Hand-over after the visit to the screening laboratory

They want a two-arm liquid handling workstation. One arm carries eight probes of variable spacing, the other a 96-channel pipetting head with a plate gripper, and both work over one deck. Today two people fill and move plates by hand all day, and the errors come from fatigue. We expect to sell about 150 machines a year. It is a premium product: uptime counts for more than price.

**Room.** It stands on a bench. Keep within 1600 mm wide, 1050 mm deep and 1500 mm high, and under 250 kg.

**Work**
- Plates are standard ANSI/SLAS, with wells at 9 mm. The deck must take at least 15, beside the wash station, the bins for used tips and a parking place for the head. Staff set it out anew for each assay.
- Every plate must be in reach of one of the tools, and plates of up to 0.5 kg must pass between the two without a person.
- The probes also serve tubes up to 35 mm apart. They use washed needles or disposable tips, and draw at least 400 µl. The head draws at least 200 µl a channel.
- Raised tools clear labware 150 mm tall. Each arm crosses its travel in 2.5 s.
- The head comes off for cleaning without tools.

**Site.** Mains of 100 to 240 V, at most 525 W. Air at 8 to 10 bar. Wash liquid comes by hose at about 1 bar, and a leak must not reach mains parts.

**People.** Opening the front must cut the power to all motion, and the run must be able to go on afterwards. Staff lean on the front edge: allow 200 N.

**Our shop.** We machine plate and fold sheet. At this volume there is no money for hardened moulds, and final assembly is a small team working by hand.

**Design reasoning**

## What the deck asks for

Fifteen plates with room for fingers need a deck of about 1260 × 625 mm. Both tools must reach from its front to its rear, so each arm overhangs its support by some 600 mm. The hardest loads are:

- pressing on 96 tips at once, at an estimated 2.45 N each: about 235 N
- stopping the probe arm: ½ × 25 kg × (0.5 m/s)² = 3.1 J; if both arms meet, 25 × 38 / 63 = 15 kg at 0.5 + 0.4 m/s give 6.1 J
- 200 N on the front edge.

## Two tools on one beam

| Choice | Taken | Alternative | Why it loses |
|---|---|---|---|
| Support | one rear beam | second beam in front | at the same height (460 to 660) it hangs 134 mm into the door opening, which ends at 594 |
| X motion | arms move | deck moves | 1260 + 795 of travel = 2055 mm, over the 1600 allowed |
| Beam section | closed tube 200 × 80 × 10 | open channel, same wall | torsion constant 1.1×10⁵ against 1.4×10⁷ mm⁴ |
| Probe lift | fixed motors, sliding square shafts | a motor on each channel | a 42 mm motor doesn't fit a 9 mm pitch |
| Probe spacing | two belts and lazy tongs | eight Y drives | six more motors, for an even pitch that links give |
| Head lift | ball screw | toothed belt | 1.2 N·m on a pulley of 11.5 mm radius gives 105 N; tips need 235 N |

Pressing on tips twists the beam by 235 N × 590 mm = 139 N·m. Half goes to each upright, which moves the nozzles by about 0.07 mm. The channel would give some 9 mm.

The arms share two 20 mm rails and one rack. They can't pass each other, so each has its full travel only when the other stands aside. Stop blocks between the rails carry polyurethane buffers, and a bumper keeps the arms apart.

## Eight probes, 9 mm apart

Each channel block is 11 mm thick at its pinion and 6.4 mm at its web. Neighbours face opposite ways and nest, so closed up they stand at exactly 9 mm. Links with 22 mm arms open them to 40 mm. All their pivots are ball bearings with at most 0.005 mm of play.

A 4 mm square shaft turns each pinion wherever its channel stands. With 40 N on the rack, the 485 mm of shaft to the front probe winds up by about 0.035 rad, or 0.18 mm of height. I accept that for pressing on tips. Lifting takes only 6.4 N. A sprung pad holds each probe when power is off.

The tube is pushed straight onto the needle, so in the probe the liquid meets only tube and needle. The wash bowl has a shallow and a deep well for each probe.

## Ninety-six pistons and a place to set them down

A 4 mm piston over 19 mm moves 239 µl. A 3 mm one would need 34 mm of stroke and a taller head. The last 5 mm of the 24 mm stroke push the tips off.

The head hangs on a spring-locked changer that air releases. The air valve is fed through the dock's sensor and the safety relay, so the head lets go only on its dock with the door shut.

The gripper hangs behind the head and drops 80 mm to work below the tips.

## What each axis needs and has

Moving masses are estimates; acceleration along X and Y is 2 m/s².

| Axis | Needs | Rated |
|---|---|---|
| X, probe arm | 25 kg: 50 N | 75 N |
| X, head arm | 38 kg: 76 N | 105 N |
| Y, probes | 4 kg: 8 N | 27 N |
| Y, tower | 23 kg: 46 N | 50 N |
| Z, each probe | 2.4 N weight + 4 N drag | 40 N |
| Z, head | 235 N | 450 N |
| Plunger | seals 160 + tips 235 + springs 42 = 437 N | 500 N |
| Gripper | 4.9 N for 0.5 kg, at friction 0.5 on two pads | 30 N |
| Gripper lift | 1.5 kg with a plate: 15 N | 40 N |

At stall the X drive gives 1.2 N·m × 3 / 15 mm = 240 N, about 210 N after losses. The head arm's 373 N, about 400 mm out, load each of its four rail blocks with 373 × 400 / 115 / 2 = 650 N, against a rating of 17.8 kN. The head's Z motor has a spring-applied brake.

## Power, liquid and moving cables

Two contactors in series cut the 24 V motor rail when the door opens. A separate logic rail stays on, so the encoders keep their positions and the run can go on. All motors and pumps together would draw 22 A from a 20.9 A supply. The pumps therefore run only while the probe arm stands, which holds the rail to 17 A.

The feed hose is coupled outside the rear cover. A stainless pipe inside a closed duct crosses the electrics bay, so a leak there runs out at the back. A lipped tray roofs the bay.

Cables and hoses roll in chains behind the beam, along the head arm and beside its tower. Probe tubes hang in free loops.

## Pieces for 150 machines a year

| Pieces | Material | Process and what it asks |
|---|---|---|
| Base tubes | S235 | sawn, welded; 0.5 mm skimmed off for a flat deck seat |
| Deck | 6061, 12.7 mm | laser-cut; drilled, reamed and tapped in a jig |
| X beam | 6063 tube | rail seats and threads milled in one clamping |
| Arm plates, carriages, ram | 6061 | milled from stock thicknesses |
| Covers | 5052, DC01 | laser-cut and folded |
| Posts, sill | ABS | vacuum formed in hollow tools |
| Arm noses | ABS | moulded in aluminium tools; 3 mm wall, 1° draft |
| Channel blocks | 6061 | milled; bush seats reamed in a jig |
| Probe racks, pinions | stainless 303, brass | cut teeth |
| Needles, adapters, stems, nozzles | stainless 316 | cut or turned |
| Probe holders, manifold, wash bowl | acetal | milled; the holders insulate the probes for level sensing |

Rails, motors, ball screw, syringe pumps, changer and cable chains are bought. So are the pistons, which are ejector pins.

## Built on benches, serviced from two sides

1. Weld and skim the base; fit deck and electrics floor.
2. Add uprights, pump wall with its pumps, beam, rear cover and hatch; set out the deck.
3. Fit the carriages and mesh their pinions.
4. Build each arm on a bench and hang it on two dowels and four screws. The tongs are pressed together in a nest of their own, so no pressing force passes through their balls.
5. Lay cables and tubes; close the covers and fit the enclosure.

Once its tubes and plugs are off, a pump comes out toward the deck after two screws. The rear hatch opens the bay, with the fuses facing it. A bent probe unscrews from its holder.

## Check against the brief

The model that follows doesn't have the probes' larger tips yet. They hold up its release: they are bought, but have yet to be found.

| Target | Verdict |
|---|---|
| 1600 × 1050 × 1500 mm | met with the door shut: 1413 × 917 × 1317, over left lens, the head arm's chain shroud at its right end of travel, stop button, hose nipple and raised chain |
| 250 kg | met: 202 kg specified; a sum of the pieces gives about 219, to be weighed |
| 15 plates | met: columns of 4, 4, 2, 3 and 4 make 17 with bowl, bins and dock in place; the head's bin is sunk in line with one column, as across two it would cost one more; tip stands take some of these |
| Each plate in reach | met: probes reach the left columns, the head the right ones; its front row is 1 mm off centre |
| Plates pass between tools | met by way of two shared columns; the gripper doesn't reach the two front rows of the grid |
| Gripper, 0.5 kg | met by sum |
| 35 mm spacing | met: 40 |
| 400 and 200 µl | met with needles, 500, and by the head, 239; missed with tips of 200 µl: the probes draw only 200, so 400 needs larger tips. These must fit the same adapters, which rise to 246 mm over the deck, and hang at most 246 − 15.5 − 150 = 80.5 mm below them, to clear tall labware in a tile's nest, 15.5 mm up |
| 150 mm labware | met with tips of 200 µl: at least 179 under a probe's tip, against 15.5 + 150 = 165.5 in a tile's nest |
| 2.5 s across | met by sum: 1.84 and 1.95 s |
| Deck set out anew | met: plate tiles and tip stands fit a grid of 188 × 57.5 mm, on two screws and two pegs each. The stands' pegs are pressed into their feet and leave with them, as dowels left in the deck would cost three plates. The tall and low stands have their screws in the front foot and their pegs in the rear one, 143.75 mm behind: two and a half rows |
| Washed needles or tips | to be tested |
| Voltage, air and wash liquid | met by rating: supplies 100 to 240 V, air valve 10 bar, hose nipple 10 bar for the liquid's 1 bar |
| Head off without tools | to be tested |
| 525 W | to be tested: 408 + 60 W of output needs 89% efficiency |
| Leak kept from mains parts | to be tested |
| Door cuts motion, run goes on | to be tested |
| 200 N on the edge | to be tested: one rib alone, loaded 30 mm out, sees 23 MPa; the skin between ribs is open |
| Cost | not costed |

I accept these weak spots, but for the tower's Y drive and the buffers, which stay open:

- The plunger has only 14% in hand, and the tower's Y drive 9%, on an estimated mass and without friction. Unless weighing the tower and measuring its friction clear 2 m/s², this axis must be set to 1 m/s²: that takes 23 N, and it still crosses its 345 mm in 1.45 s.
- The middle probes may float by about 0.3 mm each way at a pitch of 13.5.
- The buffers' energy rests on estimates. Buffers and bumper must be worked out for the 6.1 J of two meeting arms, with their weighed masses, before release.
- The edges of the large sheets and plates must be deburred by hand before coating.

design.py (build123d, millimetres) builds the pieces and their assembly, and ends with product, the parts list, where each made piece names the folder of its shop programs. Its other words: bodies: what moves as one, the first standing still; joins: how the copies of a body hold; joints: a tree, each at 0 in the pose drawn; stops: copies that meet at the end of a range; loops: pins that close a linkage; couples: gears, screws, belts and cables; followers: pushed along until they touch; springs: their two ends; cables: drawn only; order: each copy with the way it comes from, and how far; show: about six seconds of the product at work; yearly: how many are made in a year; spec: the ratings, loads, sizes and flows of such a product; drives: what moves each axis; tools: tool points with their payload. Part 1 of 7:

FILE: design.py
"""Two-arm liquid handling workstation: eight variable-span probes and a 96-channel head with gripper over one deck."""
import math
from contextlib import contextmanager
from typing import NamedTuple

from build123d import *


X, Y, Z = Vector(1, 0, 0), Vector(0, 1, 0), Vector(0, 0, 1)
SIDES = (-1, 1)
CUT = Mode.SUBTRACT
BASED = (Align.CENTER, Align.CENTER, Align.MIN)
PITCH = {2: 0.4, 2.5: 0.45, 3: 0.5, 4: 0.7, 5: 0.8, 6: 1, 8: 1.25, 10: 1.5}  # metric coarse threads
CLEAR = {2.5: 2.9, 3: 3.4, 4: 4.5, 5: 5.5, 6: 6.6, 8: 9}  # ISO 273 medium
SINK = {3: 6.5, 4: 8, 5: 10, 6: 11}  # counterbores for cap screws
CAP, BUTTON, FLAT, GRUB = "ISO4762", "ISO7380", "ISO10642", "ISO4026"
SCREW_NAMES = {CAP: "Cap screw", BUTTON: "Button screw", FLAT: "Countersunk screw", GRUB: "Set screw"}


class Screws(NamedTuple):
    """A screwed joint: the points under the heads, the way the screws go in, the thickness that they clamp, and how deep the heads are sunk."""
    kind: str
    m: float
    length: float
    at: list
    way: Vector
    grip: float
    sunk: float = 0

    def only(self, test):
        return self._replace(at=[p for p in self.at if test(*p)])

    def seen_from(self, place):
        """The same joint in the coordinates of a piece that stands at place."""
        back = place.inverse()
        return self._replace(at=[tuple((back * Pos(*p)).position) for p in self.at], way=(back * Pos(self.way)).position - back.position)


class Pins(NamedTuple):
    """Dowels across a joint: their points on its face, and the way from the piece that they are pressed into to the one that slips on."""
    at: list
    way: Vector

    only, seen_from = Screws.only, Screws.seen_from


def grid(xs, ys, zs):
    many = lambda v: v if isinstance(v, (list, tuple, range)) else [v]
    return [(x, y, z) for x in many(xs) for y in many(ys) for z in many(zs)]


def pair(middle, half):
    return (middle - half, middle + half)


def row(middle, pitch, count):
    return [middle + (k - (count - 1) / 2) * pitch for k in range(count)]


def ring(radius, count, first=0):
    return [(radius * math.cos(a), radius * math.sin(a)) for a in (math.radians(first + 360 * k / count) for k in range(count))]


def facing(at, way, x=None):
    """The place at a point with its z along way."""
    return Plane(Vector(at), x_dir=x or (Y if abs(way.X) > 0.9 else X), z_dir=way).location


# ---------------------------------------------------------------- catalogue sizes
class Guide(NamedTuple):
    """A profile rail and its carriage."""
    width: float
    high: float
    waist: float
    m: float
    head: float
    sink: float
    top: float
    gap: float
    across: float
    long: float
    steel: float
    along_pitch: float
    across_pitch: float
    block_m: float
    deep: float

    @property
    def holes(self):
        return grid(pair(0, self.along_pitch / 2), pair(0, self.across_pitch / 2), self.top)

    def rail_screws(self, holes, length):
        return Screws(CAP, self.m, length, grid(holes, 0, self.high - self.sink), -Z, self.high - self.sink)


class Motor(NamedTuple):
    """A stepper with a NEMA flange; back is the length of its encoder, driver or brake."""
    side: float
    long: float
    back: float
    pitch: float
    m: float
    deep: float
    pilot: float
    d: float
    shaft: float
    key: float = 0

    @property
    def holes(self):
        return grid(pair(0, self.pitch / 2), pair(0, self.pitch / 2), 0)

    def screws(self, place, plate, length, sunk=0):
        """Through a plate of that thickness into the flange of the motor at place."""
        return Screws(CAP, self.m, length, [tuple((place * Pos(x, y, plate - sunk)).position) for x, y, _ in self.holes], -Plane(place).z_dir, plate - sunk, sunk)


class Wheel(NamedTuple):
    """An HTD 3M pulley."""
    teeth: int
    hub: float

    @property
    def r(self):
        return self.teeth * BELT_PITCH / (2 * math.pi)


class Unit(NamedTuple):
    """A bought case on the floor of the bay: where its copies stand, its size, the pitch of its screws along x, and how many terminals and fuses it has."""
    spots: list
    size: tuple
    pitch: float = 0
    ways: int = 4
    fuses: int = 0

    @property
    def places(self):
        return [Pos(x, y, FLOOR_Z) for x, y in self.spots]

    @property
    def screws(self):
        return Screws(BUTTON, 4, 6, grid(sorted(set(pair(0, self.pitch / 2))), pair(0, (self.size[1] + UNIT_LUG) / 2), UNIT_LUG_THICK), -Z, UNIT_LUG_THICK)

    @property
    def terminals(self):
        return grid(row(0, 8, self.ways), self.size[1] / 2 - 7, self.size[2] - 9)


GUIDE_9 = Guide(9, 6.5, 7.4, 3, 6, 3.5, 10, 2, 20, 28.9, 18.9, 10, 15, 3, 3.2)
GUIDE_15 = Guide(15, 15, 11, 4, 7.5, 5.3, 28, 4.3, 34, 61.4, 39.4, 26, 26, 4, 6)
GUIDE_20 = Guide(20, 17.5, 14.6, 5, 9.5, 8.5, 30, 4.6, 44, 77.5, 50.5, 36, 32, 5, 6)
NEMA_17 = Motor(42.3, 40, 10, 31, 3, 5, 22, 5, 24)
NEMA_23 = Motor(56.4, 56, 24, 47.14, 4, 8, 38.1, 8, 25)
NEMA_23_BRAKED = NEMA_23._replace(back=48, shaft=21)
NEMA_23_GEARED = Motor(57, 96, 24, 40, 4, 8, 32, 10, 33, 3)
NEMA_23_SCREW = NEMA_23._replace(back=10, shaft=0)
NEMA_11 = Motor(28, 32, 8, 23, 2.5, 4, 22, 5, 0)
PULLEY_16, PULLEY_24 = Wheel(16, 13), Wheel(24, 16)
BELT_WIDTH, BELT_PITCH, BELT_BACK, BELT_LAND = 9, 3, 0.8, 0.4  # HTD 3M; back and land from the pitch line
BELT_SLIT, GROOVE_D, GROOVE_UP, GROOVES, TAKE_UP = 1.25, 1.9, 0.7, 7, 1.5  # a clamp's slit and its grooves for the teeth; a motor's play each way
SHEET, GAUGE_14, GAUGE_11, GAUGE_10 = 1.52, 1.9, 3.04, 3.42  # stock sheet
PLATE_5, PLATE_6, PLATE_8, PLATE_10, PLATE_13, PLATE_16 = 4.76, 6.35, 7.94, 9.53, 12.7, 15.88  # stock plate
WELL_PITCH = 9  # ANSI/SLAS 4
PLATE_LENGTH, PLATE_WIDTH, PLATE_HIGH = 127.76, 85.48, 14.35  # ANSI/SLAS 1 and 2 microplate
WELLS = [(x, y) for x in row(0, WELL_PITCH, 12) for y in row(0, WELL_PITCH, 8)]
BOARD, BOARD_CORNER, BOARD_LIFT, SMALL_BOARD, MAIN_BOARD = 1.6, 3, 8, (100, 90), (160, 100)
PLUG_HIGH = 9  # the mouths of the boards' keyed sockets, JST XH and VH
MAIN_PLUGS = {**dict(zip(("supply", "USB", "buses", "relay", "valve", "fan", "left lamp", "right lamp"), [(x, 42) for x in (-63, -49, -22, 11, 25, 39, 50, 61)])), "dock": (25, 5)}
BUS_PLUGS = {"bus in": (-43, 12), "bus out": (43, 12)}
DRIVE_PLUGS = {**BUS_PLUGS, "home 1": (-43, -14), "home 2": (43, -14), "lock": (43, -26), **{f"axis {k + 1}": p[:2] for k, p in enumerate(grid(pair(0, 20), pair(0, 38), 0))}}
LEVEL_PLUGS = {**BUS_PLUGS, "probes": (0, -38)}
LEAD_IN = 0.4  # on reamed and bored seats
TAG_LENGTH, EARTH_TAG, SENSE_TAG = 12, 0.8, 0.3  # ring terminals
P_CLIP_BORE, P_CLIP_HIGH, P_CLIP_REACH, P_CLIP_FOOT = 15, 9, 15, 1.6  # its eye's middle lies so high, and so far from its screw
SENSOR_GAP, SENSOR_PITCH = 0.8, 0.5  # from a home sensor's face to its flag; set in its thread, M5 x 0.5
PIN_D, PIN_LENGTH, PIN_FIT = 4, 12, 0.02  # ISO 2338; one hole is so much tight, the other so much free
DIAMOND_D, DIAMOND_LAND, DIAMOND_ACROSS = 3.98, 1, 3  # a diamond pin's head: over its two lands, their width, and across its relieved sides
TUBE_D, COAX_D, TUBE_BUSH = 2.5, 1.6, (6, 4.2)  # FEP tube of 1.5 bore; the lead that senses the level; hole and bore of a grommet that grips both
FLAT_CHAIN, CHAIN_BRACKET_LONG, CHAIN_BRACKET_PITCH = (21, 18), 30, 16  # the cable chains of X1, X2 and Y2, wide and high
CABLE_GLAND = (16, 1.5)  # EN 62444: thread and pitch
LARGE_BUFFER_D, LARGE_BUFFER_HIGH, LARGE_BUFFER_STUD = 20, 15, 9  # M6


def board_screws(size):
    columns = 3 if size == MAIN_BOARD else 2
    return Screws(CAP, 3, 6, grid(row(0, (size[0] - 10) / (columns - 1), columns), pair(0, size[1] / 2 - 5), BOARD), -Z, BOARD)


def clip_screws(points, way):
    """For P-clips and chain brackets that stand on those points of a face."""
    return Screws(BUTTON, 4, 8, [tuple(Vector(p) - way * P_CLIP_FOOT) for p in points], way, P_CLIP_FOOT)


def board_feet(size, place):
    """Where a board's standoffs stand on their panel."""
    return [tuple((place * Pos(x, y, -BOARD_LIFT)).position) for x, y, _ in board_screws(size).at]


def bracket_feet(place, standoff=0):
    """Where the screws of a chain's end bracket, or its standoffs, meet the piece that carries it."""
    return [tuple((place * Pos(x, 0, -standoff)).position) for x in pair(0, CHAIN_BRACKET_PITCH / 2)]


CHAIN_BRACKET_SCREWS = clip_screws(bracket_feet(Location()), -Z)

# ---------------------------------------------------------------- frame: x from the middle, y from the middle, z from the bench
DECK_Z, DECK_HALF, DECK_REAR = 100, 630, 240
TUBE, TUBE_WALL, TUBE_R, BASE_HALF, BASE_FRONT, BASE_REAR = 50, 5, 6, 615, -385, 435
BASE_TOP, SKIM = DECK_Z - PLATE_13, 0.5  # the welded base is milled flat for the deck
BASE_LOW = BASE_TOP + SKIM - TUBE
BASE_Z = BASE_LOW + TUBE / 2
LONG_TUBE_YS, CROSS_TUBE_XS = (BASE_FRONT + TUBE / 2, BASE_REAR - TUBE / 2), row(0, BASE_HALF - TUBE / 2, 3)
FOOT_X, FOOT_D, WELD_NUT_Z = 520, 45, BASE_LOW - 8
FLOOR_Z = BASE_TOP + GAUGE_11
BEAM_HALF, BEAM_FACE, BEAM_SEAT, BEAM_REAR, BEAM_LOW, BEAM_TOP, BEAM_WALL = 690, 299.5, 300, 379.5, 460, 660, 10
UPRIGHT_FRONT, TOE_FRONT, TOE_DOWEL_YS, LAMP_PORT = 242, 60, (80, 370), (394, 134)
X_RAIL_ZS, X_RAIL_LENGTH, X_RAIL_HOLES, X_BLOCK_X = (520, 635), 1296, row(0, 120, 11), 68
X_RAILS = [facing((0, BEAM_SEAT, z), -Y) for z in X_RAIL_ZS]
X_MODULE, X_TEETH, X_BACKLASH, X_PINION_FACE, X_PINION_LENGTH, X_PINION_HUB = 1.5, 20, 0.12, 14, 25, 22
X_RACK_FRONT, X_RACK_LINE, X_RACK_HIGH = 304, 320.5, 15
X_RACK_GAPS = row(0, math.pi * X_MODULE, 273)
X_PINION_Y = X_RACK_LINE + X_MODULE * X_TEETH / 2
CARRIAGE_Y = BEAM_SEAT - GUIDE_20.top
ARM_SEAT_Y = CARRIAGE_Y - PLATE_13
CARRIAGE_HALF, CARRIAGE_LOW, CARRIAGE_TOP, ARM_DOWEL_X, ARM_DOWEL_Z = 110, 492, 688, 25, 560
X_MOTOR = facing((0, X_PINION_Y, CARRIAGE_TOP + PLATE_6), -Z)
X_BRACKET_HALF, X_BRACKET_REAR = 58, X_PINION_Y + 32
X_KEYWAY = NEMA_23_GEARED.d / 2 + 1.4  # DIN 6885
X_SENSOR = (38, X_RACK_FRONT + 6, BEAM_TOP + X_RACK_HIGH + 4 + SENSOR_GAP)
PROBE_ARM_X, HEAD_ARM_X, X1_RANGE, X2_RANGE = -295, 530, (-235, 560), (-700, 0)
X1_ANCHOR, X2_ANCHOR = PROBE_ARM_X + sum(X1_RANGE) / 2, HEAD_ARM_X + sum(X2_RANGE) / 2  # where the arms' cable chains end
X_LANES, X_CHAIN_DROP = {"X1": 395.5, "X2": 421.5}, 40  # 5 from the beam and from each other; each chain hangs so far under its motor bracket, and so passes under the other arm's
X_STOP, X_STOP_GRIP, X_STOP_Z = (20, 56, 27), 20.5, sum(X_RAIL_ZS) / 2  # stop blocks between the rails
X_OVERRUN, BUMPER_STANDOFF = 2, 100  # free travel past a range, up to its buffer; the bumper keeps the arms' covers apart
X_BUFFER_Z = (BEAM_FACE - CARRIAGE_Y) / 2  # over a stop block's foot
X_STRIKER_X = (HEAD_ARM_X - PROBE_ARM_X - X1_RANGE[1] - X_OVERRUN - LARGE_BUFFER_HIGH - BUMPER_STANDOFF - X_STOP[0]) / 2
X_END_STOP_X = HEAD_ARM_X - X_STRIKER_X + X_STOP[0] + X_OVERRUN + LARGE_BUFFER_HIGH
X_STRIKERS = {s: facing((s * X_STRIKER_X, CARRIAGE_Y, X_STOP_Z), Y) for s in SIDES}  # each carriage has one, on the side toward the other arm
X_END_STOPS = {s: facing((s * X_END_STOP_X, BEAM_FACE, X_STOP_Z), -Y) for s in SIDES}
WALL_XS, WALL_TOP, WALL_BACK = (-BASE_HALF, 545), 444, DECK_REAR + GAUGE_14
PUMP_XS, PUMP_TRAVEL, VALVE_Z, SYRINGE_Y, SYRINGE_LOW = [-95 + 85 * k for k in range(8)], 60, 394, 215, 245
PUMP_FACE, PUMP_FRONT, PUMP_WINDOW = DECK_REAR - 3, (41.5, (148, 438)), (29, (165, 422))  # a module's front plate and its window in the wall: half the width, bottom and top
MANIFOLD_AT, MANIFOLD_D, MANIFOLD_THICK = facing((-180, DECK_REAR, 391), -Y), 44, 24
MANIFOLD_PORTS = ring(1, 8, 22.5)
HOSE_DUCT_D, HOSE_DUCT_WALL, HOSE_DUCT_SEAT, HOSE_DUCT_END = 16, 1.5, 5, 439
FEED_D, FEED_BORE, FEED_SPIGOT, FEED_RUN_OUT, FEED_SEAL, FEED_SOCKET = 12, 4, 11, 2, 1, 9.5  # M8 into the manifold, M6 for the nipple
FEED_AT = facing((MANIFOLD_AT.position.X, HOSE_DUCT_END + 1, MANIFOLD_AT.position.Z), Y)
FEED_LENGTH = FEED_AT.position.Y - DECK_REAR + HOSE_DUCT_SEAT - FEED_SEAL
REAR_TOP, FAN_AT, INLET_AT = 430, facing((-440, BASE_REAR + SHEET, 300), -Y), facing((-540, BASE_REAR + SHEET, 116), Y, Z)
AIR_AT, USB_AT, WASH_AT = [facing((x, BASE_REAR + SHEET, 125), Y) for x in (-150, 260, 215)]
HATCH_XS, HATCH_ZS, HATCH_LAP, CLINCH_D = (-600, 568), (142, 373), 18, 5.4
WASTE_X = 595  # the bypass tubes run down the back beside the hatch
TRAY_FRONT, TRAY_HALF, TRAY_LIP = 364, BASE_HALF - 2.5, 9  # the rear cover's top runs in under the pump wall's, and its three lips send drips out at the back
TRAY_PORTS = [(-240, X_LANES["X1"], REAR_TOP), *grid((270, 300), X_LANES["X2"] - 2, REAR_TOP)]  # glands for the arms' cables and the air hose
TRAY_BRACKETS = {"X1": facing((X1_ANCHOR, X_LANES["X1"], REAR_TOP), Z, X), "X2": facing((X2_ANCHOR, X_LANES["X2"], REAR_TOP), Z, -X)}  # the chain leaves a bracket along its x
ARM_BRACKETS = {axis: facing((0, X_LANES[axis], CARRIAGE_TOP - X_CHAIN_DROP), -Z, Plane(at).x_dir) for axis, at in TRAY_BRACKETS.items()}
DRAIN_PORT_D = 21
MAIN_BOARD_AT = Pos(350, 325, FLOOR_Z + BOARD_LIFT)
UNITS = {"Motor supply": Unit([(-463, 335)], (232, 81, 31), 150), "Logic supply": Unit([(-290, 322)], (52, 90, 55)), "Safety relay": Unit([(-215, 327)], (45, 100, 115)),
         "Air valve": Unit([(-150, 325)], (40, 90, 45)), "Main fuse": Unit([(-116, 392)], (26, 40, 110), ways=2, fuses=1), "Contactor": Unit([(-77, 392), (-30, 392)], (45, 56, 90), ways=3),
         "Inrush limiter": Unit([(30, 392)], (36, 56, 90), ways=2), "Fuse block": Unit([(110, 392)], (100, 40, 110), ways=8, fuses=5)}
UNIT_LUG, UNIT_LUG_THICK, FUSE_Z = 10, 3, 88  # the fuses stand behind the pumps and face the hatch, so far over the floor

DECK_SCREWS = Screws(FLAT, 5, 20, grid(pair(0, 200) + pair(0, 560), LONG_TUBE_YS[0], DECK_Z) + grid(CROSS_TUBE_XS, (-280, 195), DECK_Z), -Z, PLATE_13)
FLOOR_SCREWS = Screws(BUTTON, 5, 10, grid(pair(0, 200) + pair(0, 560), LONG_TUBE_YS[1], FLOOR_Z) + grid(CROSS_TUBE_XS, 290, FLOOR_Z), -Z, GAUGE_11)
UPRIGHT_SCREWS = {s: Screws(CAP, 5, 20, grid(s * (BASE_HALF + PLATE_13), row(sum(TOE_DOWEL_YS) / 2, 50, 6), BASE_Z), -s * X, PLATE_13) for s in SIDES}
BEAM_SCREWS = Screws(CAP, 6, 65, grid(pair(0, BASE_HALF + PLATE_13 / 2), BASE_REAR, (490, 560, 630)), -Y, BASE_REAR - BEAM_REAR)
X_RAIL_SCREWS = GUIDE_20.rail_screws(X_RAIL_HOLES, 20)
X_RACK_SCREWS = Screws(CAP, 4, 20, grid(row(0, 170, 8), X_RACK_FRONT + 6, BEAM_TOP + X_RACK_HIGH - 4.5), -Z, X_RACK_HIGH - 4.5, 4.5)
X_FLAGS = Screws(CAP, 4, 25, grid((PROBE_ARM_X + X1_RANGE[0] + X_SENSOR[0], HEAD_ARM_X + X2_RANGE[1] + X_SENSOR[0]), X_SENSOR[1], BEAM_TOP + X_RACK_HIGH), -Z, X_RACK_HIGH)  # their heads mark each arm's home
X_BLOCK_SCREWS = Screws(CAP, 5, 12, [(c + u, ARM_SEAT_Y + 5.5, z + v) for c in pair(0, X_BLOCK_X) for z in X_RAIL_ZS for u, v, _ in GUIDE_20.holes], Y, PLATE_13 - 5.5, 5.5)
X_STOP_SCREWS, X_STOP_PINS = Screws(CAP, 6, 30, grid(0, pair(0, 12), X_STOP_GRIP), -Z, X_STOP_GRIP, X_STOP[2] - X_STOP_GRIP), Pins(grid(0, pair(0, 23), 0), Z)
HANG_SCREWS = Screws(CAP, 6, 20, grid(pair(0, 82), ARM_SEAT_Y - PLATE_10, (565, 674)), Y, PLATE_10)
X_BRACKET_SCREWS = Screws(CAP, 5, 16, grid((-32, 0, 32), CARRIAGE_Y - PLATE_13 / 2, CARRIAGE_TOP + PLATE_6), -Z, PLATE_6)
TRAY_CHAIN_SCREWS = clip_screws([p for at in TRAY_BRACKETS.values() for p in bracket_feet(at)], -Z)
WASTE_CLIP_SCREWS = clip_screws(grid(WASTE_X - P_CLIP_REACH, BASE_REAR + SHEET, (120, 400)), -Y)
PINION_GUARD_SCREWS = [Screws(BUTTON, 3, 6, grid(s * (X_BRACKET_HALF + SHEET), (285, 345), CARRIAGE_TOP + PLATE_6 / 2), -s * X, SHEET) for s in SIDES]
X_MOTOR_SCREWS = NEMA_23_GEARED.screws(X_MOTOR, PLATE_6, 12)
X_PINION_SCREW = Screws(GRUB, 4, 4, [(10.2, 0, 19.5)], -X, 0)  # on the key
WALL_SCREWS = Screws(BUTTON, 3, 6, grid(row(-35, 260, 5), 255, FLOOR_Z + GAUGE_14), -Z, GAUGE_14)
WALL_POST_SCREWS = Screws(BUTTON, 4, 8, grid(WALL_XS[1] - GAUGE_14, 255, (130, 400)), X, GAUGE_14)
WALL_END_SCREWS = Screws(BUTTON, 4, 8, grid(WALL_XS[0] + GAUGE_14, 255, (130, 400)), -X, GAUGE_14)
POST_FOOT_SCREW = Screws(CAP, 5, 12, [(WALL_XS[1] + 7.5, 255, BASE_TOP)], Z, GAUGE_11)
PUMP_SCREWS = Screws(BUTTON, 4, 8, grid(0, PUMP_FACE, (155, 430)), Y, DECK_REAR - PUMP_FACE)
MANIFOLD_SCREWS = Screws(CAP, 3, 8, grid(pair(0, 15), 0, -GAUGE_14), Z, GAUGE_14)
REAR_SCREWS = Screws(BUTTON, 4, 8, grid(pair(0, 150) + pair(0, 450), BASE_REAR + SHEET, BASE_Z), -Y, SHEET)
REAR_SIDE_SCREWS = Screws(BUTTON, 4, 8, grid(pair(0, BASE_HALF + PLATE_13 / 2), BASE_REAR + SHEET, (190, 400)), -Y, SHEET)
HATCH_SCREWS = Screws(BUTTON, 4, 8, grid(row(sum(HATCH_XS) / 2, (HATCH_XS[1] - HATCH_XS[0] - HATCH_LAP) / 4, 5), BASE_REAR + 2 * SHEET, (HATCH_ZS[0] + HATCH_LAP / 2, HATCH_ZS[1] - HATCH_LAP / 2)), -Y, SHEET)
FAN_SCREWS = Screws(BUTTON, 4, 10, grid(pair(0, 35.75), pair(0, 35.75), -SHEET), Z, SHEET)
INLET_SCREWS = Screws(CAP, 3, 8, grid(pair(0, 20), 0, 3), -Z, 3 + SHEET)  # with nuts
SOCKET_SCREWS = Screws(CAP, 3, 6, grid(pair(0, 14), 0, 0), -Z, SHEET)
EARTH_STUDS = {"Electronics floor": Screws(BUTTON, 4, 8, grid(-340, row(330, 18, 6), BASE_TOP), Z, GAUGE_11), "Rear cover": Screws(BUTTON, 4, 8, [(-590, BASE_REAR + SHEET, 130)], -Y, SHEET),
               "Rear hatch": Screws(BUTTON, 4, 8, [(-300, BASE_REAR + 2 * SHEET, 190)], -Y, SHEET), "Deck": Screws(BUTTON, 4, 20, [(-280, 225, DECK_Z)], -Z, PLATE_13),
               "Pump wall": Screws(BUTTON, 4, 8, [(-590, 290, WALL_TOP)], -Z, GAUGE_14), "Left upright": Screws(BUTTON, 4, 20, [(-BASE_HALF - PLATE_13, 330, 200)], X, PLATE_13)}  # on bare patches
UNIT_SCREWS = [unit.screws.seen_from(at.inverse()) for unit in UNITS.values() for at in unit.places]

# ---------------------------------------------------------------- enclosure
WIDTH_HALF, FRONT, BODY_LOW, BODY_TOP, SEAM_X, SHELL_REAR = 700, -445, 38, 727, 586, -386
COLUMN_OUT, COLUMN_FRONT, COLUMN_WALL, COLUMN_ZS = 636, -425, 4, (46, 718)
FORMED_WALL, POST_INNER_R, POST_GAP, GLUE_LINE = 3, 1, 0.3, 0.15
POST_SIDE = [(SHELL_REAR + 20, BODY_TOP + 1), (FRONT, BODY_TOP - 3, 10), (FRONT, 78, 80), (FRONT + 14, BODY_LOW + 2.5, 8), (SHELL_REAR + 20, BODY_LOW - 1)]
POST_PLAN = [(SEAM_X - 30, FRONT - 5), (WIDTH_HALF - 3.5, FRONT - 5, 16), (WIDTH_HALF + 0.5, SHELL_REAR + 20)]
LENS_EDGE, LENS_R, LENS_Z, LENS_ZS, LENS_SEAT, LENS_THICK, LENS_ROUND = 654, 1230, 385, (92, 706), -418, 22, 12
STRIP_X, STRIP_HALF = 681, 160
SILL_TOP, SILL_FRONT_WALL, SILL_GLUE_LINE, DOOR_LOW, DOOR_RAIL = 108, 3.1, 0.25, 118, (20, 12)
SILL_SIDE = [(SHELL_REAR + 20, SILL_TOP + 9.5), (FRONT + 1.5, 101, 12), (FRONT + 1.5, 70, 70), (FRONT + 12, BODY_LOW + 2.5, 8), (SHELL_REAR + 20, BODY_LOW - 1)]
SILL_SWELL, SILL_ARC_TOP, SILL_ARC_R, BUTTON_AT = 1.2, 86, 2300, facing((0, FRONT - 1, 57), -Y)
RIB_XS, RIB_TONGUE, RIB_RELIEF, STOP_LEAD_Y = row(0, 150, 6), (23, 10), 3.2, -402  # ribs in the sill; their tongues on the deck, long and thick
FASCIA_LOW, FASCIA_CREASE, FASCIA_FRONT, FASCIA_REAR, FASCIA_WALL = 598, 637, -443, -403, 3
FASCIA_PORTS = [(-412, FASCIA_LOW + 16), (-412, BODY_TOP - 22)]
NAMEPLATE, NAMEPLATE_THICK = ((377, 562), (664, 697)), 0.76
STILE_XS, STILE_FRONT, STILE_WALL, PANE_Y, DOOR_TOP, DOOR_PANE, SIDE_PANE = (550, 570), -438, 3, -388, 594, 3, 4
DOOR_AXIS, DOOR_OPEN = (-429, 585), 112
STAY_X, STAY_TOP, STAY_FOOT, STAY_EYE, STAY_EYE_D = 578, (-416, 529), (-396, 335), 10, 6.1  # gas springs between the stiles and the columns
STAY_PIN, STAY_PIN_THREAD = [(2.7, 0), (3, -0.3), (3, -13.2), (4.5, -13.2), (4.5, -15)], 8.5  # radius and height
STAY_SHUT, STAY_STROKE = math.dist(STAY_TOP, STAY_FOOT), (-5, 95)
DOOR_STOP_XS, DOOR_STOP_Z = (556, 632), 285
RIM_OUT, RIM_ZS, SIDE_RAIL_ZS = 653, (82, 105), (628, 668)

THROUGH_COLUMN = COLUMN_OUT - SEAM_X - COLUMN_WALL  # the heads pass the near wall, and bear on the far one
COLUMN_SCREWS = {s: Screws(CAP, 5, 10, grid(s * 602, BASE_FRONT - COLUMN_WALL, (54, 71)), Y, COLUMN_WALL, BASE_FRONT - COLUMN_WALL - COLUMN_FRONT) for s in SIDES}
FASCIA_SCREWS = {s: Screws(CAP, 5, 16, [(s * (SEAM_X + COLUMN_WALL), y, z) for y, z in FASCIA_PORTS], -s * X, COLUMN_WALL, THROUGH_COLUMN) for s in SIDES}
SILL_SCREWS = {s: Screws(CAP, 4, 16, grid(s * (SEAM_X + COLUMN_WALL), (-413, -398), 85), -s * X, COLUMN_WALL, THROUGH_COLUMN) for s in SIDES}
RIB_SCREW = Screws(BUTTON, 4, 20, [(0, BASE_FRONT + 13, DECK_Z + RIB_TONGUE[1])], -Z, RIB_TONGUE[1])
POST_SCREWS = {s: Screws(CAP, 4, 16, grid(s * 611, COLUMN_FRONT + COLUMN_WALL, (230, 510)), -Y, COLUMN_WALL, BASE_FRONT - COLUMN_FRONT - COLUMN_WALL) for s in SIDES}
LENS_SCREWS = {s: Screws(CAP, 3, 10, grid(s * 684, LENS_SEAT + FORMED_WALL, pair(LENS_Z, 185)), -Y, FORMED_WALL) for s in SIDES}
HINGE_SCREWS = {s: Screws(CAP, 4, 12, grid(s * (SEAM_X + COLUMN_WALL), (-412, -398), DOOR_AXIS[1]), -s * X, COLUMN_WALL, THROUGH_COLUMN) for s in SIDES}
STAY_TOP_SCREWS = {s: Screws(CAP, 4, 10, [(s * (SEAM_X + COLUMN_WALL), *STAY_TOP)], -s * X, COLUMN_WALL, THROUGH_COLUMN) for s in SIDES}
STAY_FOOT_SCREWS = {s: Screws(CAP, 4, 10, [(s * (STILE_XS[1] - STILE_WALL), *STAY_FOOT)], s * X, STILE_WALL, STILE_XS[1] - STILE_XS[0] - STILE_WALL) for s in SIDES}
DOOR_STOP_SCREWS = {s: Screws(BUTTON, 4, 8, grid((s * 597, s * 624), BASE_FRONT + GAUGE_11, DOOR_STOP_Z), -Y, GAUGE_11) for s in SIDES}
LEAF_SCREWS = {s: Screws(CAP, 4, 8, grid(s * (STILE_XS[1] - STILE_WALL), DOOR_AXIS[0] + 3, (545, 562)), s * X, STILE_WALL, STILE_XS[1] - STILE_XS[0] - STILE_WALL) for s in SIDES}
DOOR_SCREWS = Screws(BUTTON, 3, 8, grid(pair(0, sum(STILE_XS) / 2), PANE_Y + DOOR_PANE, (200, 380, 480, 575)), -Y, DOOR_PANE)
ACTUATOR_SCREWS = Screws(BUTTON, 3, 12, grid(-sum(STILE_XS) / 2, PANE_Y + DOOR_PANE, (142, 178)), -Y, DOOR_PANE + STILE_WALL)
DOOR_RAIL_SCREWS = Screws(BUTTON, 4, 10, grid(row(0, 340, 4), PANE_Y + DOOR_PANE, DOOR_TOP - 7), -Y, DOOR_PANE)
DOOR_TURNED = Pos(0, 0, DOOR_LOW + DOOR_TOP) * Rot(0, 180, 0)  # from the top rail to the bottom one
DOOR_CORNER_SCREWS = {s: Screws(CAP, 4, 16, grid(s * (STILE_XS[0] + STILE_WALL), PANE_Y - DOOR_RAIL[0] / 2, (DOOR_LOW + DOOR_RAIL[1] / 2, DOOR_TOP - DOOR_RAIL[1] / 2)), -s * X, STILE_WALL,
                                STILE_XS[1] - STILE_XS[0] - STILE_WALL) for s in SIDES}
SWITCH_SCREWS = Screws(CAP, 4, 16, grid((-620, -600), BASE_FRONT + 12, 160), -Y, 12)
RAIL_FRONT_SCREWS = {s: Screws(BUTTON, 4, 8, grid(s * 611, BASE_FRONT + GAUGE_11, pair(sum(SIDE_RAIL_ZS) / 2, 10)), -Y, GAUGE_11) for s in SIDES}
RAIL_REAR_SCREWS = {s: Screws(BUTTON, 4, 10, grid(s * 674, BEAM_FACE - GAUGE_11, (636, 646)), Y, GAUGE_11) for s in SIDES}
PANE_TOP_SCREWS = {s: Screws(BUTTON, 3, 8, grid(s * (RIM_OUT + SIDE_PANE), row(-50, 270, 3), sum(SIDE_RAIL_ZS) / 2), -s * X, SIDE_PANE) for s in SIDES}
PANE_LOW_SCREWS = {s: Screws(BUTTON, 4, 35, grid(s * (RIM_OUT + SIDE_PANE), row(-50, 270, 3), DECK_Z - PLATE_13 / 2), -s * X, RIM_OUT + SIDE_PANE - DECK_HALF) for s in SIDES}
FLOOR_PORT, DOCK_FLOOR_PORT, FLOOR_PORT_D, SWITCH_PORT, SHEET_PORT_D = (-252, 372), (470, 372), 20, (-545, -320), 28  # for the leads

# ---------------------------------------------------------------- deck furniture, each about the middle of its footprint
TILE, TILE_HIGH, NEST_Z, TILE_WINDOW = (162, 108), 20, 15.5, (104, 64, 10)
NEST = (PLATE_LENGTH + 0.6, PLATE_WIDTH + 0.6)  # for an ANSI/SLAS 1 footprint
NEST_WALL, NEST_LEAD_IN, NEST_RELIEF = 1.5, 30, 8  # over a short wall, slopes of so many degrees catch a plate 2 off; the corners are sunk free, for any radius
GRID_XS, GRID_YS, PEG_Y, PEG_OUT = row(34, 188, 6), row(-78.5, 57.5, 7), 28.75, 8  # a tile stands on any crossing, on two pegs
TILE_SPOTS = [(GRID_XS[1], GRID_YS[1]), *[(GRID_XS[2], y) for y in GRID_YS[2::2]]]
TILE_SCREWS = Screws(CAP, 4, 20, grid(pair(0, 73), 0, 13), -Z, 13, TILE_HIGH - 13)
TILE_PEGS = [(x, PEG_Y, TILE_HIGH) for x, _, _ in TILE_SCREWS.at]
CLIP_XS, CLIP_Y = pair(0, 58), -TILE[1] / 2
CLIP_SCREW = Screws(BUTTON, 3, 10, [(0, -GAUGE_10, 10)], Y, GAUGE_10)
TROUGH_XS = row(0, 41, 4)
STAND_HALF, STAND_DEEP, TALL_STAND, LOW_STAND, FRAME_STAND = 77, 54, 140, 112, 118
STAND_FOOT_Y = 2.5 * PEG_Y  # the front foot's screws go into one row of the grid's threads, and the rear foot's pegs into a row of its peg holes
STANDS = [("Tall tip stand", (GRID_XS[3], GRID_YS[1] + STAND_FOOT_Y), TALL_STAND), ("Low tip stand", (GRID_XS[5], GRID_YS[2] + STAND_FOOT_Y), LOW_STAND),
          ("Low tip stand", (GRID_XS[4], GRID_YS[2] + STAND_FOOT_Y), LOW_STAND)]
FRAME_SPOT, BOWL_SPOT, TUB_SPOT, COMB_SPOT = (GRID_XS[0] + 21, GRID_YS[6] + PEG_Y / 2), (-390, -158), (-480, -128), (-480, -2)  # the frame's feet stand on the left holes of two columns
STAND_SCREWS = Screws(BUTTON, 4, 10, grid(pair(0, 73), -STAND_FOOT_Y, GAUGE_14), -Z, GAUGE_14)
FRAME_SCREWS = Screws(BUTTON, 4, 10, grid(pair(0, STAND_HALF + 17), -PEG_Y / 2, GAUGE_14), -Z, GAUGE_14)
STAND_PEGS, FRAME_PEGS = grid(pair(0, 73), STAND_FOOT_Y, GAUGE_14), grid(pair(0, STAND_HALF + 17), PEG_Y / 2, GAUGE_14)
TRAY_BOSS, TRAY_PLAY = (111, 75), 0.2  # under a tip tray, and its play each way in a stand
DOCK_SPOT, DOCK_HIGH, DOCK_DEEP = (145, 95), 80, 56  # the head parks behind the tall stand, and only there can it be released
DOCK_PEGS, DOCK_PEG_SEAT, DOCK_SENSOR = grid(pair(0, 70), 0, DOCK_HIGH), 5, (68, 28, DOCK_HIGH - 0.2)
DOCK_PEG = [(1.5, 12), (4, 5), (4, 0), (DOCK_PEG_SEAT / 2 + 0.015, 0), (DOCK_PEG_SEAT / 2 + 0.015, -2.7), (DOCK_PEG_SEAT / 2 - 0.2, -3)]  # radius and height
HEAD_DOCK_SCREWS = Screws(BUTTON, 4, 12, grid(0, pair(0, DOCK_DEEP + 14), GAUGE_11), -Z, GAUGE_11)
HEAD_DOCK_PINS = Pins(grid(pair(0, 50), HEAD_DOCK_SCREWS.at[0][1], 0), Z)
BIN, BIN_RIM, BIN_SPOTS = (140, 90, 73), 6, [(-416, COMB_SPOT[1]), (GRID_XS[4], -250)]  # sunk in the deck, for the probes' tips and the head's
COMB_HIGH = 80
COMB_SCREWS = Screws(BUTTON, 4, 12, grid(-30, pair(0, 30), GAUGE_11), -Z, GAUGE_11)
BOWL_SIZE, BOWL_LEDGE = (79, 104, 94), (-10, 15)  # the ledge's edge and depth
SHALLOW_WELL, DEEP_WELL = (-29, 4, 14), (-18, 8, 66)  # x, bore and depth; the deep ones take needle, adapter and stem as far as the deepest vessel wets them
BOWL_SCREWS = Screws(CAP, 4, 25, grid(0, pair(0, 35), -PLATE_13), Z, PLATE_13)

# ---------------------------------------------------------------- probe arm: x from the probe row, y and z as in the machine
ARM_HALF, ARM_LOW, ARM_TOP = 113, 510, 817  # the cover
NOSE_Y, NOSE_BOW, FRONT_Y = -377, 9, -345  # the nose's crown; the front plate's outer face
PROBE_NOSE, NOSE_WALL = (pair(0, ARM_HALF), (ARM_LOW, ARM_TOP), FRONT_Y), 3
INSIDE_Y = FRONT_Y + PLATE_10
SIDE_X, SIDE_LOW, SIDE_TOP = 50, 590, 750  # side plates
MID_Z = (SIDE_LOW + SIDE_TOP) / 2
Y_RAIL_X = SIDE_X + PLATE_10 / 2
Y_RAIL_LENGTH, Y_RAIL_MIDDLE, Y_RAIL_HOLES = 500, -82, row(0, 80, 7)
PROBES, REAR_PROBE_Y, SPAN_MOST, Y1_TRAVEL, PROBE_TRAVEL = 8, 149.5, 40, 400, 220
PROBE_YS = [REAR_PROBE_Y - WELL_PITCH * k for k in reversed(range(PROBES))]
Z_MODULE, Z_TEETH, Z_BACKLASH, Z_FACE = 0.5, 20, 0.06, 4
RACK_X, RACK_D, ROD_D, SQUARE, SQUARE_PLAY = 17, 6, 5, 4, 0.06
RACK_LINE = RACK_X + RACK_D / 2 - Z_MODULE
SHAFT_X = RACK_LINE + Z_MODULE * Z_TEETH / 2
SHAFT_ZS = row(MID_Z, 28 * math.pi * Z_MODULE, 4)  # 28 teeth apart
RACK_LOW, RACK_TOP = 474, 1037
RACK_GAPS = [SHAFT_ZS[0] + k * math.pi * Z_MODULE for k in range(-4, 229)]
BLOCK_HALF, BLOCK_WAIST, BLOCK_REACH, BLOCK_LAND, PIVOT_X = 5.5, 33, 42, 14, 36  # channel block
BLOCK_STEP_X, WEB_XS, WEB_HALF = 12, (-17, -9), 3.2  # its thick side nests between its neighbours' thin webs
BUSH_LENGTH, BUSH_WALL = 10, 1  # of the rack and the guide rod
PINION_BEARING, PINION_FLANGE = (8, 12, 3.5), (13.6, 0.8)  # MF128: bore, outside and width; its flange
PINION_END = BLOCK_HALF + PINION_FLANGE[1]
PINION_HUB, PINION_SHOULDER = PINION_BEARING[0] + 0.005, (8.7, PINION_END - PINION_BEARING[2])  # a k5 seat; diameter and half length
PINION_MOUTH, SHAFT_POINT = 6, 0.8  # lead-ins: a cone in the pinion; the chamfer on the shaft
BLOCK_LOW, BLOCK_TOP = SIDE_LOW - GUIDE_9.top, SIDE_TOP + GUIDE_9.top
HOLDER_LOW, HOLDER_TOP, CAP_TOP, HOLDER_HALF = 428, RACK_LOW + 8, 1049, 4.2
HOLDER_WINDOW, PORT_X, PORT_Z, COAX_X = ((-17, 3.5), (440, 468)), -24, 462, -13  # the tube leaves by the port
STEM_LOW, ADAPTER_LOW, TIP_Z, NEEDLE_TOP, NEEDLE_D, NEEDLE_GRIP = 364, 346, 333, 449, 1.6, 8  # the tube is pushed so far onto the needle
STEM_D, STEM_BORE, STEM_SEAT, STEM_THREAD = 6, 2, HOLDER_LOW - SENSE_TAG, (429.3, 439.3)  # M5
STEM_NOSE = [(2, STEM_THREAD[1] + 0.5), (2.5, STEM_THREAD[1]), (2.5, STEM_SEAT), (STEM_D / 2, STEM_SEAT)]
SOCKET_D, SOCKET_DEEP = 4, 8  # for the adapter
DRAG_Z, DRAG_PAD = 747, (3.2, 5)  # sprung pad on the guide rod
STOP_PIN, STOP_PIN_Z, STOP_FLAT = (3, 12), BLOCK_LOW - 3, (6.5, 0.5)  # ISO 2338, through the rack between two flats, so long and deep; it meets the block 1.5 over the probe's home
ANCHOR_STANDOFF, ANCHOR_HALF, ANCHOR_ZS, ANCHOR_FOOT, ANCHOR_WAY = 15, 40, (533, 614), 26, Vector(-1, 0, -1).normalized()  # the way in which the tubes leave its foot
ANCHOR_X = SIDE_X + PLATE_10 + ANCHOR_STANDOFF
ANCHOR_EYES = [Vector(ANCHOR_X, y - Y1_TRAVEL / 2, ANCHOR_ZS[0]) + ANCHOR_WAY.cross(Y) * 15 for y in PROBE_YS[::2]]  # each at the middle of its probe's travel
ADAPTER_OUTSIDE = [(1.6, 0), (2, 0.8), *[p for z in (3, 7) for p in ((2, z - 1.2), (2.52, z - 0.4), (2.52, z + 0.4), (2, z + 1.2))], (2, 13.5), (3.5, 15.5), (3.5, 18), (1.98, 18), (1.98, 23.5), (1.8, 24)]
ADAPTER_BORE = [(1.25, 24), (1.25, 10), (0.85, 9.76), (0.85, 0)]  # both as radius and height
LINK_ARM, LINK_WIDTH, LINK_GAP = 22, 8.4, 0.5  # lazy tongs
LINK_BEARING, LINK_FLANGE = (3, 6, 2.5), (7.2, 0.6)  # MF63: bore, outside and width; its flange
LINK_PIN = (LINK_BEARING[0] + 0.02, 4, LINK_BEARING[0] + 0.005)  # diameters in the link, at the collar and in the bearing
PIVOT_SHOULDER, PIVOT_THREAD, PIVOT_HEAD, PIVOT_SEAT = 8, 4, 2, 1.8  # lengths of the shoulder screw, and of its seat in the block
PIVOT_TOP = PIVOT_X + 3 * LINK_GAP + 2 * LINK_BEARING[2]  # its head clamps two inner rings between three shims
LINK_RISE = math.sqrt(LINK_ARM ** 2 - (WELL_PITCH / 2) ** 2)
MOTOR_PLATE_Y = 188.4
Z_MOTOR_Y = MOTOR_PLATE_Y + PLATE_8
Z_MOTORS = [facing(p, -Y) for p in grid(pair(0, SHAFT_X), Z_MOTOR_Y, SHAFT_ZS)]
SHAFT_FRONT, SHAFT_REAR = FRONT_Y + 2, Z_MOTOR_Y - NEMA_17.shaft - 0.5
SHAFT_BEARING_BORE, SHAFT_BEARING_D, SHAFT_BEARING_WIDE, JOURNAL_D, JOURNAL_COLLAR = 10, 19, 5, 10.01, (12, 1.5)  # bearing 6800 on a k6 seat
BELT_X, BELT_Z, Y_MOTOR_Y, IDLER_Y = 82, 772, 215, -323.5
BELT_RUN_X = BELT_X - PULLEY_16.r
SHELF_Z, SHELF_FRONT, IDLER_SEAT = 786, 190, 757
Y_MOTORS = [facing((s * BELT_X, Y_MOTOR_Y, SHELF_Z + PLATE_6), -Z) for s in SIDES]
BACK_Y = ARM_SEAT_Y - PLATE_10
EAR_TOP = BLOCK_TOP + GAUGE_10

SIDE_BACK_SCREWS = Screws(CAP, 5, 16, grid(pair(0, Y_RAIL_X), ARM_SEAT_Y - 5.3, row(MID_Z, 65, 3)), -Y, PLATE_10 - 5.3, 5.3)
SIDE_FRONT_SCREWS = Screws(CAP, 4, 20, grid(pair(0, Y_RAIL_X), FRONT_Y, pair(MID_Z, 60)), Y, PLATE_10)
MOTOR_PLATE_SCREWS = [Screws(CAP, 3, 16, grid(s * (SIDE_X + PLATE_10), MOTOR_PLATE_Y + PLATE_8 / 2, pair(MID_Z, 44)), -s * X, PLATE_10) for s in SIDES]
Z_MOTOR_SCREWS = [NEMA_17.screws(at, PLATE_8, 12) for at in Z_MOTORS]
Y_MOTOR_SCREWS = [NEMA_17.screws(at, PLATE_6, 10) for at in Y_MOTORS]
SHELF_SCREWS = Screws(CAP, 4, 16, grid((-45, 0, 45), BACK_Y + PLATE_10 / 2, SHELF_Z + PLATE_6), -Z, PLATE_6)

Y_RAILS = {(s, up): facing((s * Y_RAIL_X, Y_RAIL_MIDDLE, SIDE_TOP if up > 0 else SIDE_LOW), up * Z, Y) for s in SIDES for up in SIDES}
Y_RAIL_SCREWS = GUIDE_9.rail_screws(Y_RAIL_HOLES, 8)
EAR_SCREWS = Screws(CAP, 3, 10, grid((27, 37), 0, EAR_TOP), -Z, GAUGE_10)
EAR_CARRIAGE_SCREWS = Screws(CAP, 3, 6, grid(pair(Y_RAIL_X, GUIDE_9.across_pitch / 2), pair(0, GUIDE_9.along_pitch / 2), EAR_TOP), -Z, GAUGE_10)
CLAMP_X, CLAMP_Y = BELT_RUN_X - 0.4, -28  # the belt clamp's middle, on the drive ear
CLAMP_SCREWS = Screws(CAP, 3, 20, grid(CLAMP_X + 6, pair(CLAMP_Y, 7), EAR_TOP + 16), -Z, 16)
IDLER_BRACKET_SCREWS = Screws(CAP, 4, 20, grid(pair(BELT_X, 10), FRONT_Y, 752), Y, PLATE_10)
IDLER_SCREW = Screws(CAP, 4, 30, [(BELT_X, IDLER_Y, BELT_Z + 7)], -Z, BELT_Z + 7 - IDLER_SEAT)
CAP_SCREW = Screws(CAP, 3, 10, [(RACK_X, 0, CAP_TOP - 7)], -Z, CAP_TOP - 7 - RACK_TOP, 7)
HOLDER_SCREW = Screws(CAP, 3, 12, [(RACK_X, 0, RACK_LOW - 7)], Z, 7, 3)
ANCHOR_SCREWS = Screws(BUTTON, 4, 8, grid(ANCHOR_X + SHEET, pair(Y_RAIL_MIDDLE, 20), ANCHOR_ZS[1] - 8), -X, SHEET)
TUBE_CLIP_SCREWS = clip_screws(grid(pair(0, 73.5), BACK_Y, 620), Y)
UPSIDE_DOWN = Pos(0, 0, 2 * MID_Z) * Rot(180, 0, 0)
Y1_SENSOR = (PIVOT_TOP + PIVOT_HEAD + SENSOR_GAP, REAR_PROBE_Y + 2, MID_Z)  # looks at the rear pivot of the tongs
Y1_BUFFER_ZS, Y1_REAR_STANDOFF = pair(MID_Z, 82), 25  # buffers meet the end channels' blocks above and below their windows
Y1_FRONT_BUFFERS, Y1_REAR_BUFFERS = grid(0, INSIDE_Y, Y1_BUFFER_ZS), grid(0, MOTOR_PLATE_Y, Y1_BUFFER_ZS)

VENTED_HALF, VENTED_FRONT, VENTED_REAR, VENTED_LOW, VENTED_BROW, VENTED_TOP = 117, 188, 372, 707, 856, 1058
VENT_HALF, VENT_ZS = 84, row(968, 11.5, 12)
COVER_SLOT, COLLAR_X, COLLAR_Y, COLLAR_TOP, TUBE_NOTCH_X = 32, (43, 115), (160, 186), 850, 88
NOSE_SEAMS = [(47, 0, 90), (103, 7, 32)]  # x, and from how high to how high each runs
SIDE_PORT, NOSE_HOLE_ZS = ((145, 190), (712, 763)), (520, 541)  # a blanked service port in the right cover; holes on the nose's long seam
PANEL_REAR = ARM_SEAT_Y + GAUGE_11
ARM_BOARDS = [facing(p, -Y) for p in grid((-54, 54), ARM_SEAT_Y - BOARD_LIFT, (898, 996))]
PANEL_SCREWS = Screws(CAP, 4, 10, grid(pair(0, 70), PANEL_REAR, (725, 770)), -Y, GAUGE_11)
ARM_COVER_SCREWS = {s: Screws(BUTTON, 3, 8, grid(s * ARM_HALF, (FRONT_Y + PLATE_10 / 2, BACK_Y + PLATE_10 / 2), (590, 690)), -s * X, SHEET) for s in SIDES}
COLLAR_SCREWS = {s: Screws(BUTTON, 3, 8, grid(pair(s * sum(COLLAR_X) / 2, 24), sum(COLLAR_Y) / 2, ARM_TOP - SHEET), Z, SHEET) for s in SIDES}
VENTED_SCREWS = [Screws(BUTTON, 3, 6, grid(s * VENTED_HALF, 285, (725, 990)), -s * X, SHEET) for s in SIDES]
VENTED_LID_SCREWS = [Screws(BUTTON, 3, 6, grid(s * VENTED_HALF, (215, 345), VENTED_TOP - 14), -s * X, SHEET) for s in SIDES]
PROBE_NOSE_SCREWS = Screws(CAP, 4, 16, grid(pair(0, 100), INSIDE_Y, (605, 735)), -Y, PLATE_10)

# ---------------------------------------------------------------- head arm: x from the ram, y and z as in the machine
Y2_TRAVEL, HEAD_TRAVEL, FINGER_TRAVEL, FINGER_LEAD = 345, 240, 30, 2
PIPETTE_TRAVEL, EJECT_TRAVEL = 19, 5  # 239 microlitres; then the tips are pushed off
PLUNGER_TRAVEL = PIPETTE_TRAVEL + EJECT_TRAVEL
GIRDER_X, GIRDER_FRONT, GIRDER_LOW, GIRDER_TOP = 95, -322, 512, 670
GIRDER_OUT = GIRDER_X + PLATE_16
BROW_Y = GIRDER_FRONT - PLATE_10
HEAD_NOSE = (-70, 157), (705, 820), BROW_Y
GUARD_YS, GUARD_LOW = (-305, 20), 358
Y2_RAIL_X, Y2_RAIL_LENGTH, Y2_RAIL_MIDDLE, Y2_RAIL_HOLES = GIRDER_X + PLATE_16 / 2, 565, -37, row(0, 60, 10)
Y2_RAILS = [facing((s * Y2_RAIL_X, Y2_RAIL_MIDDLE, GIRDER_TOP), Z, Y) for s in SIDES]
Y2_BLOCK_YS = (-272, -162)
SADDLE_Z = GIRDER_TOP + GUIDE_15.top
SADDLE_TOP, SADDLE_Y = SADDLE_Z + PLATE_13, sum(Y2_BLOCK_YS) / 2
Y2_BELT_X, Y2_BELT_Z, Y2_MOTOR_Y, Y2_IDLER_Y = 80, 650, 215.5, -303.5
Y2_MOTOR = facing((58.5, Y2_MOTOR_Y, Y2_BELT_Z), X)
RAM_HALF, RAM_FRONT, RAM_LOW, RAM_TOP, RAM_RAIL_X = 65, -278, 688, 1125, 45
RAM_REAR = RAM_FRONT + PLATE_13
RAM_RAIL_LENGTH, RAM_RAIL_MIDDLE, RAM_RAIL_HOLES, RAM_BLOCK_ZS = 420, 910, row(0, 60, 7), (744, 826)
RAM_RAILS = [facing((s * RAM_RAIL_X, RAM_REAR, RAM_RAIL_MIDDLE), Y, Z) for s in SIDES]
PILLAR_Y, PILLAR_HALF, PILLAR_TOP, CHEEK_YS = RAM_REAR + GUIDE_15.top, 70, 860, (-290, -146)
CHEEK_OUT = PILLAR_HALF + PLATE_10
SCREW_Y, SCREW_D, SCREW_LEAD, SCREW_LOW = -195, 16, 5, 795
BRACKET_TOP = RAM_TOP + PLATE_13
STOOL_Z, STOOL_HALF = BRACKET_TOP + 59, 33
Z_MOTOR = facing((0, SCREW_Y, STOOL_Z + PLATE_6), -Z)
COUPLING_Z = STOOL_Z + PLATE_6 - NEMA_23_BRAKED.shaft - 0.5
Z_FLAG = Screws(BUTTON, 4, 8, [(-RAM_HALF, RAM_FRONT + PLATE_13 / 2, 800)], X, 0)  # its head passes the home sensor at the top of the stroke
Z_SENSOR = (-RAM_HALF - 2.2 - SENSOR_GAP, *Z_FLAG.at[0][1:])
SLEEVE_STANDOFFS, SLEEVE_YS, SLEEVE_ZS, SLEEVE_STEP = (50, 25), (-300, -135), (713, 1035), (-187, 1013)  # the tower's lower cover, and the step in its left side
STRAP_ENDS, STRAP_ZS = (-92, -225), (750, 764)  # round its left corner: x at the front and y at the side
SLEEVE_XS = [s * (CHEEK_OUT + length + SHEET) for s, length in zip(SIDES, SLEEVE_STANDOFFS)]
HOOD_XS, HOOD_YS, HOOD_ZS, HOOD_NOTCH = (-138, 113), (-305.5, -128), (1031, 1312), (12, 7)
MAST_Y = -241
RAM_BOARD = facing((0, MAST_Y - GAUGE_11 - BOARD_LIFT, 1215), -Y)
DUCT_XS, DUCT_YS, DUCT_ZS, DUCT_WALL = (117, 167), (-262, -162), (713, 1004), 2
CHAIN_XS, CHAIN_R, CHAIN_THICK, CHAIN_Z, CHAIN_ENDS = (126, 163), 38, 18, 1270, (1150, 975)
CHAIN_REAR = DUCT_YS[1] - DUCT_WALL - CHAIN_THICK / 2
CHAIN_FRONT, CHAIN_X = CHAIN_REAR - 2 * CHAIN_R, sum(CHAIN_XS) / 2
CHAIN_PORT, CHAIN_PORT_D, CHAIN_SLOT_YS, CHAIN_SLOT_LOW, HOOD_PORT_Z = (-178, 752), 20, (-259, -238), 865, 1122  # cable ways
SHROUD_OUT, SHROUD_YS, SHROUD_ZS = 181, (-269, -155), (1009, 1172)
GROMMETS = grid(-75, SLEEVE_YS[0], (738, 785))

GIRDER_BACK_SCREWS = {s: Screws(CAP, 5, 16, grid(s * Y2_RAIL_X, ARM_SEAT_Y - 5.3, (530, 600, 625, 650)), -Y, PLATE_10 - 5.3, 5.3) for s in SIDES}
BROW_SCREWS = Screws(CAP, 5, 20, grid(pair(0, Y2_RAIL_X), BROW_Y, (610, 650)), Y, PLATE_10)
HEAD_NOSE_SCREWS = Screws(CAP, 4, 16, grid((-55, 100), GIRDER_FRONT, (725, 780)), -Y, PLATE_10)
GUARD_SCREWS = Screws(BUTTON, 4, 8, grid(-GIRDER_OUT - GAUGE_14, row(-142, 130, 3), GIRDER_LOW + 8), X, GAUGE_14)
Y2_RAIL_SCREWS = GUIDE_15.rail_screws(Y2_RAIL_HOLES, 20)
Y2_PLATE_SCREWS = Screws(CAP, 4, 16, grid(Y2_MOTOR.position.X + PLATE_8 / 2, ARM_SEAT_Y - 4.5, pair(Y2_BELT_Z, 16)), -Y, PLATE_10 - 4.5, 4.5)
Y2_MOTOR_SCREWS = NEMA_23.screws(Y2_MOTOR, PLATE_8, 14)
Y2_IDLER_SCREW = Screws(CAP, 4, 30, [(Y2_BELT_X - 7, Y2_IDLER_Y, Y2_BELT_Z)], X, GIRDER_X - Y2_BELT_X + 7)
Y2_BUFFERS, Y2_BUFFER_STANDOFF = grid((-50, 95), GIRDER_FRONT, SADDLE_Z + PLATE_13 / 2), 15  # the saddle homes against them
Y2_REAR_BUFFERS, Y2_REAR_STANDOFF = grid(pair(0, Y2_RAIL_X), BACK_Y, SADDLE_Z + PLATE_13 / 2), 30  # on two ears of the back plate; they keep the gripper off the Y2 motor and the syringes
CHAIN_SHELF, Y2_LANE, Y2_CHAIN_R, Y2_CHAIN_DROP = (25, (-260, 200)), -81, 38, 30  # the shelf's width and ends; the chain hangs so far under the saddle
CHAIN_SHELF_TOP = SADDLE_Z - Y2_CHAIN_DROP - 2 * Y2_CHAIN_R - FLAT_CHAIN[1]
SADDLE_BRACKET = facing((Y2_LANE, SADDLE_Y, SADDLE_Z - Y2_CHAIN_DROP), -Z, -Y)
SHELF_BRACKET = facing((Y2_LANE, SADDLE_Y + Y2_TRAVEL / 2, CHAIN_SHELF_TOP), Z, -Y)
CHAIN_SHELF_SCREWS = Screws(CAP, 3, 20, grid(-GIRDER_OUT + 3.5, pair(-30, 85), CHAIN_SHELF_TOP - PLATE_6 / 2), X, PLATE_16 - 3.5, 3.5)
PLATE_CLIP_SCREW = clip_screws([(-85, BACK_Y, 620)], Y)
SADDLE_SCREWS = Screws(CAP, 4, 12, [(x + v, y + u, SADDLE_TOP - 5.5) for x in pair(0, Y2_RAIL_X) for y in Y2_BLOCK_YS for u, v, _ in GUIDE_15.holes], -Z, PLATE_13 - 5.5, 5.5)
Y2_CLAMP_SCREWS = Screws(CAP, 4, 50, grid(66, pair(SADDLE_Y + 4, 6), SADDLE_Z - 43), Z, 43)
CHEEK_FOOT_SCREWS = Screws(CAP, 5, 25, grid(pair(0, PILLAR_HALF + PLATE_10 / 2), (-250, -160), SADDLE_Z), Z, PLATE_13)
PILLAR_SCREWS = [Screws(CAP, 5, 20, grid(s * CHEEK_OUT, PILLAR_Y + PLATE_13 / 2, (720, 785, 850)), -s * X, PLATE_10) for s in SIDES]
CHEEK_PINS = Pins(grid(pair(0, PILLAR_HALF + PLATE_10 / 2), (-280, -190), SADDLE_TOP), Z)
PILLAR_PINS = [Pins(grid(s * PILLAR_HALF, PILLAR_Y + PLATE_13 / 2, RAM_BLOCK_ZS), -s * X) for s in SIDES]
RAM_RAIL_SCREWS = GUIDE_15.rail_screws(RAM_RAIL_HOLES, 20)
RAM_BLOCK_SCREWS = Screws(CAP, 4, 12, [(x + v, PILLAR_Y + PLATE_13 - 5.5, z + u) for x in pair(0, RAM_RAIL_X) for z in RAM_BLOCK_ZS for u, v, _ in GUIDE_15.holes], -Y, PLATE_13 - 5.5, 5.5)
NUT_PLATE_SCREWS = Screws(CAP, 5, 25, grid(pair(0, PILLAR_HALF + PLATE_10 / 2), (-210, -160), PILLAR_TOP + PLATE_13), -Z, PLATE_13)
BALL_NUT_SCREWS = Screws(CAP, 5, 20, [(u, SCREW_Y + v, PILLAR_TOP - 10) for u, v in ring(19, 4, 45)], Z, 10)
BRACKET_SCREWS = Screws(CAP, 6, 25, grid(row(0, 27, 5), RAM_FRONT + PLATE_13 / 2, BRACKET_TOP), -Z, PLATE_13)
SUPPORT_SCREWS = Screws(CAP, 4, 25, [(u, SCREW_Y + v, BRACKET_TOP + 15) for u, v in ring(22, 4, 45)], -Z, 15)
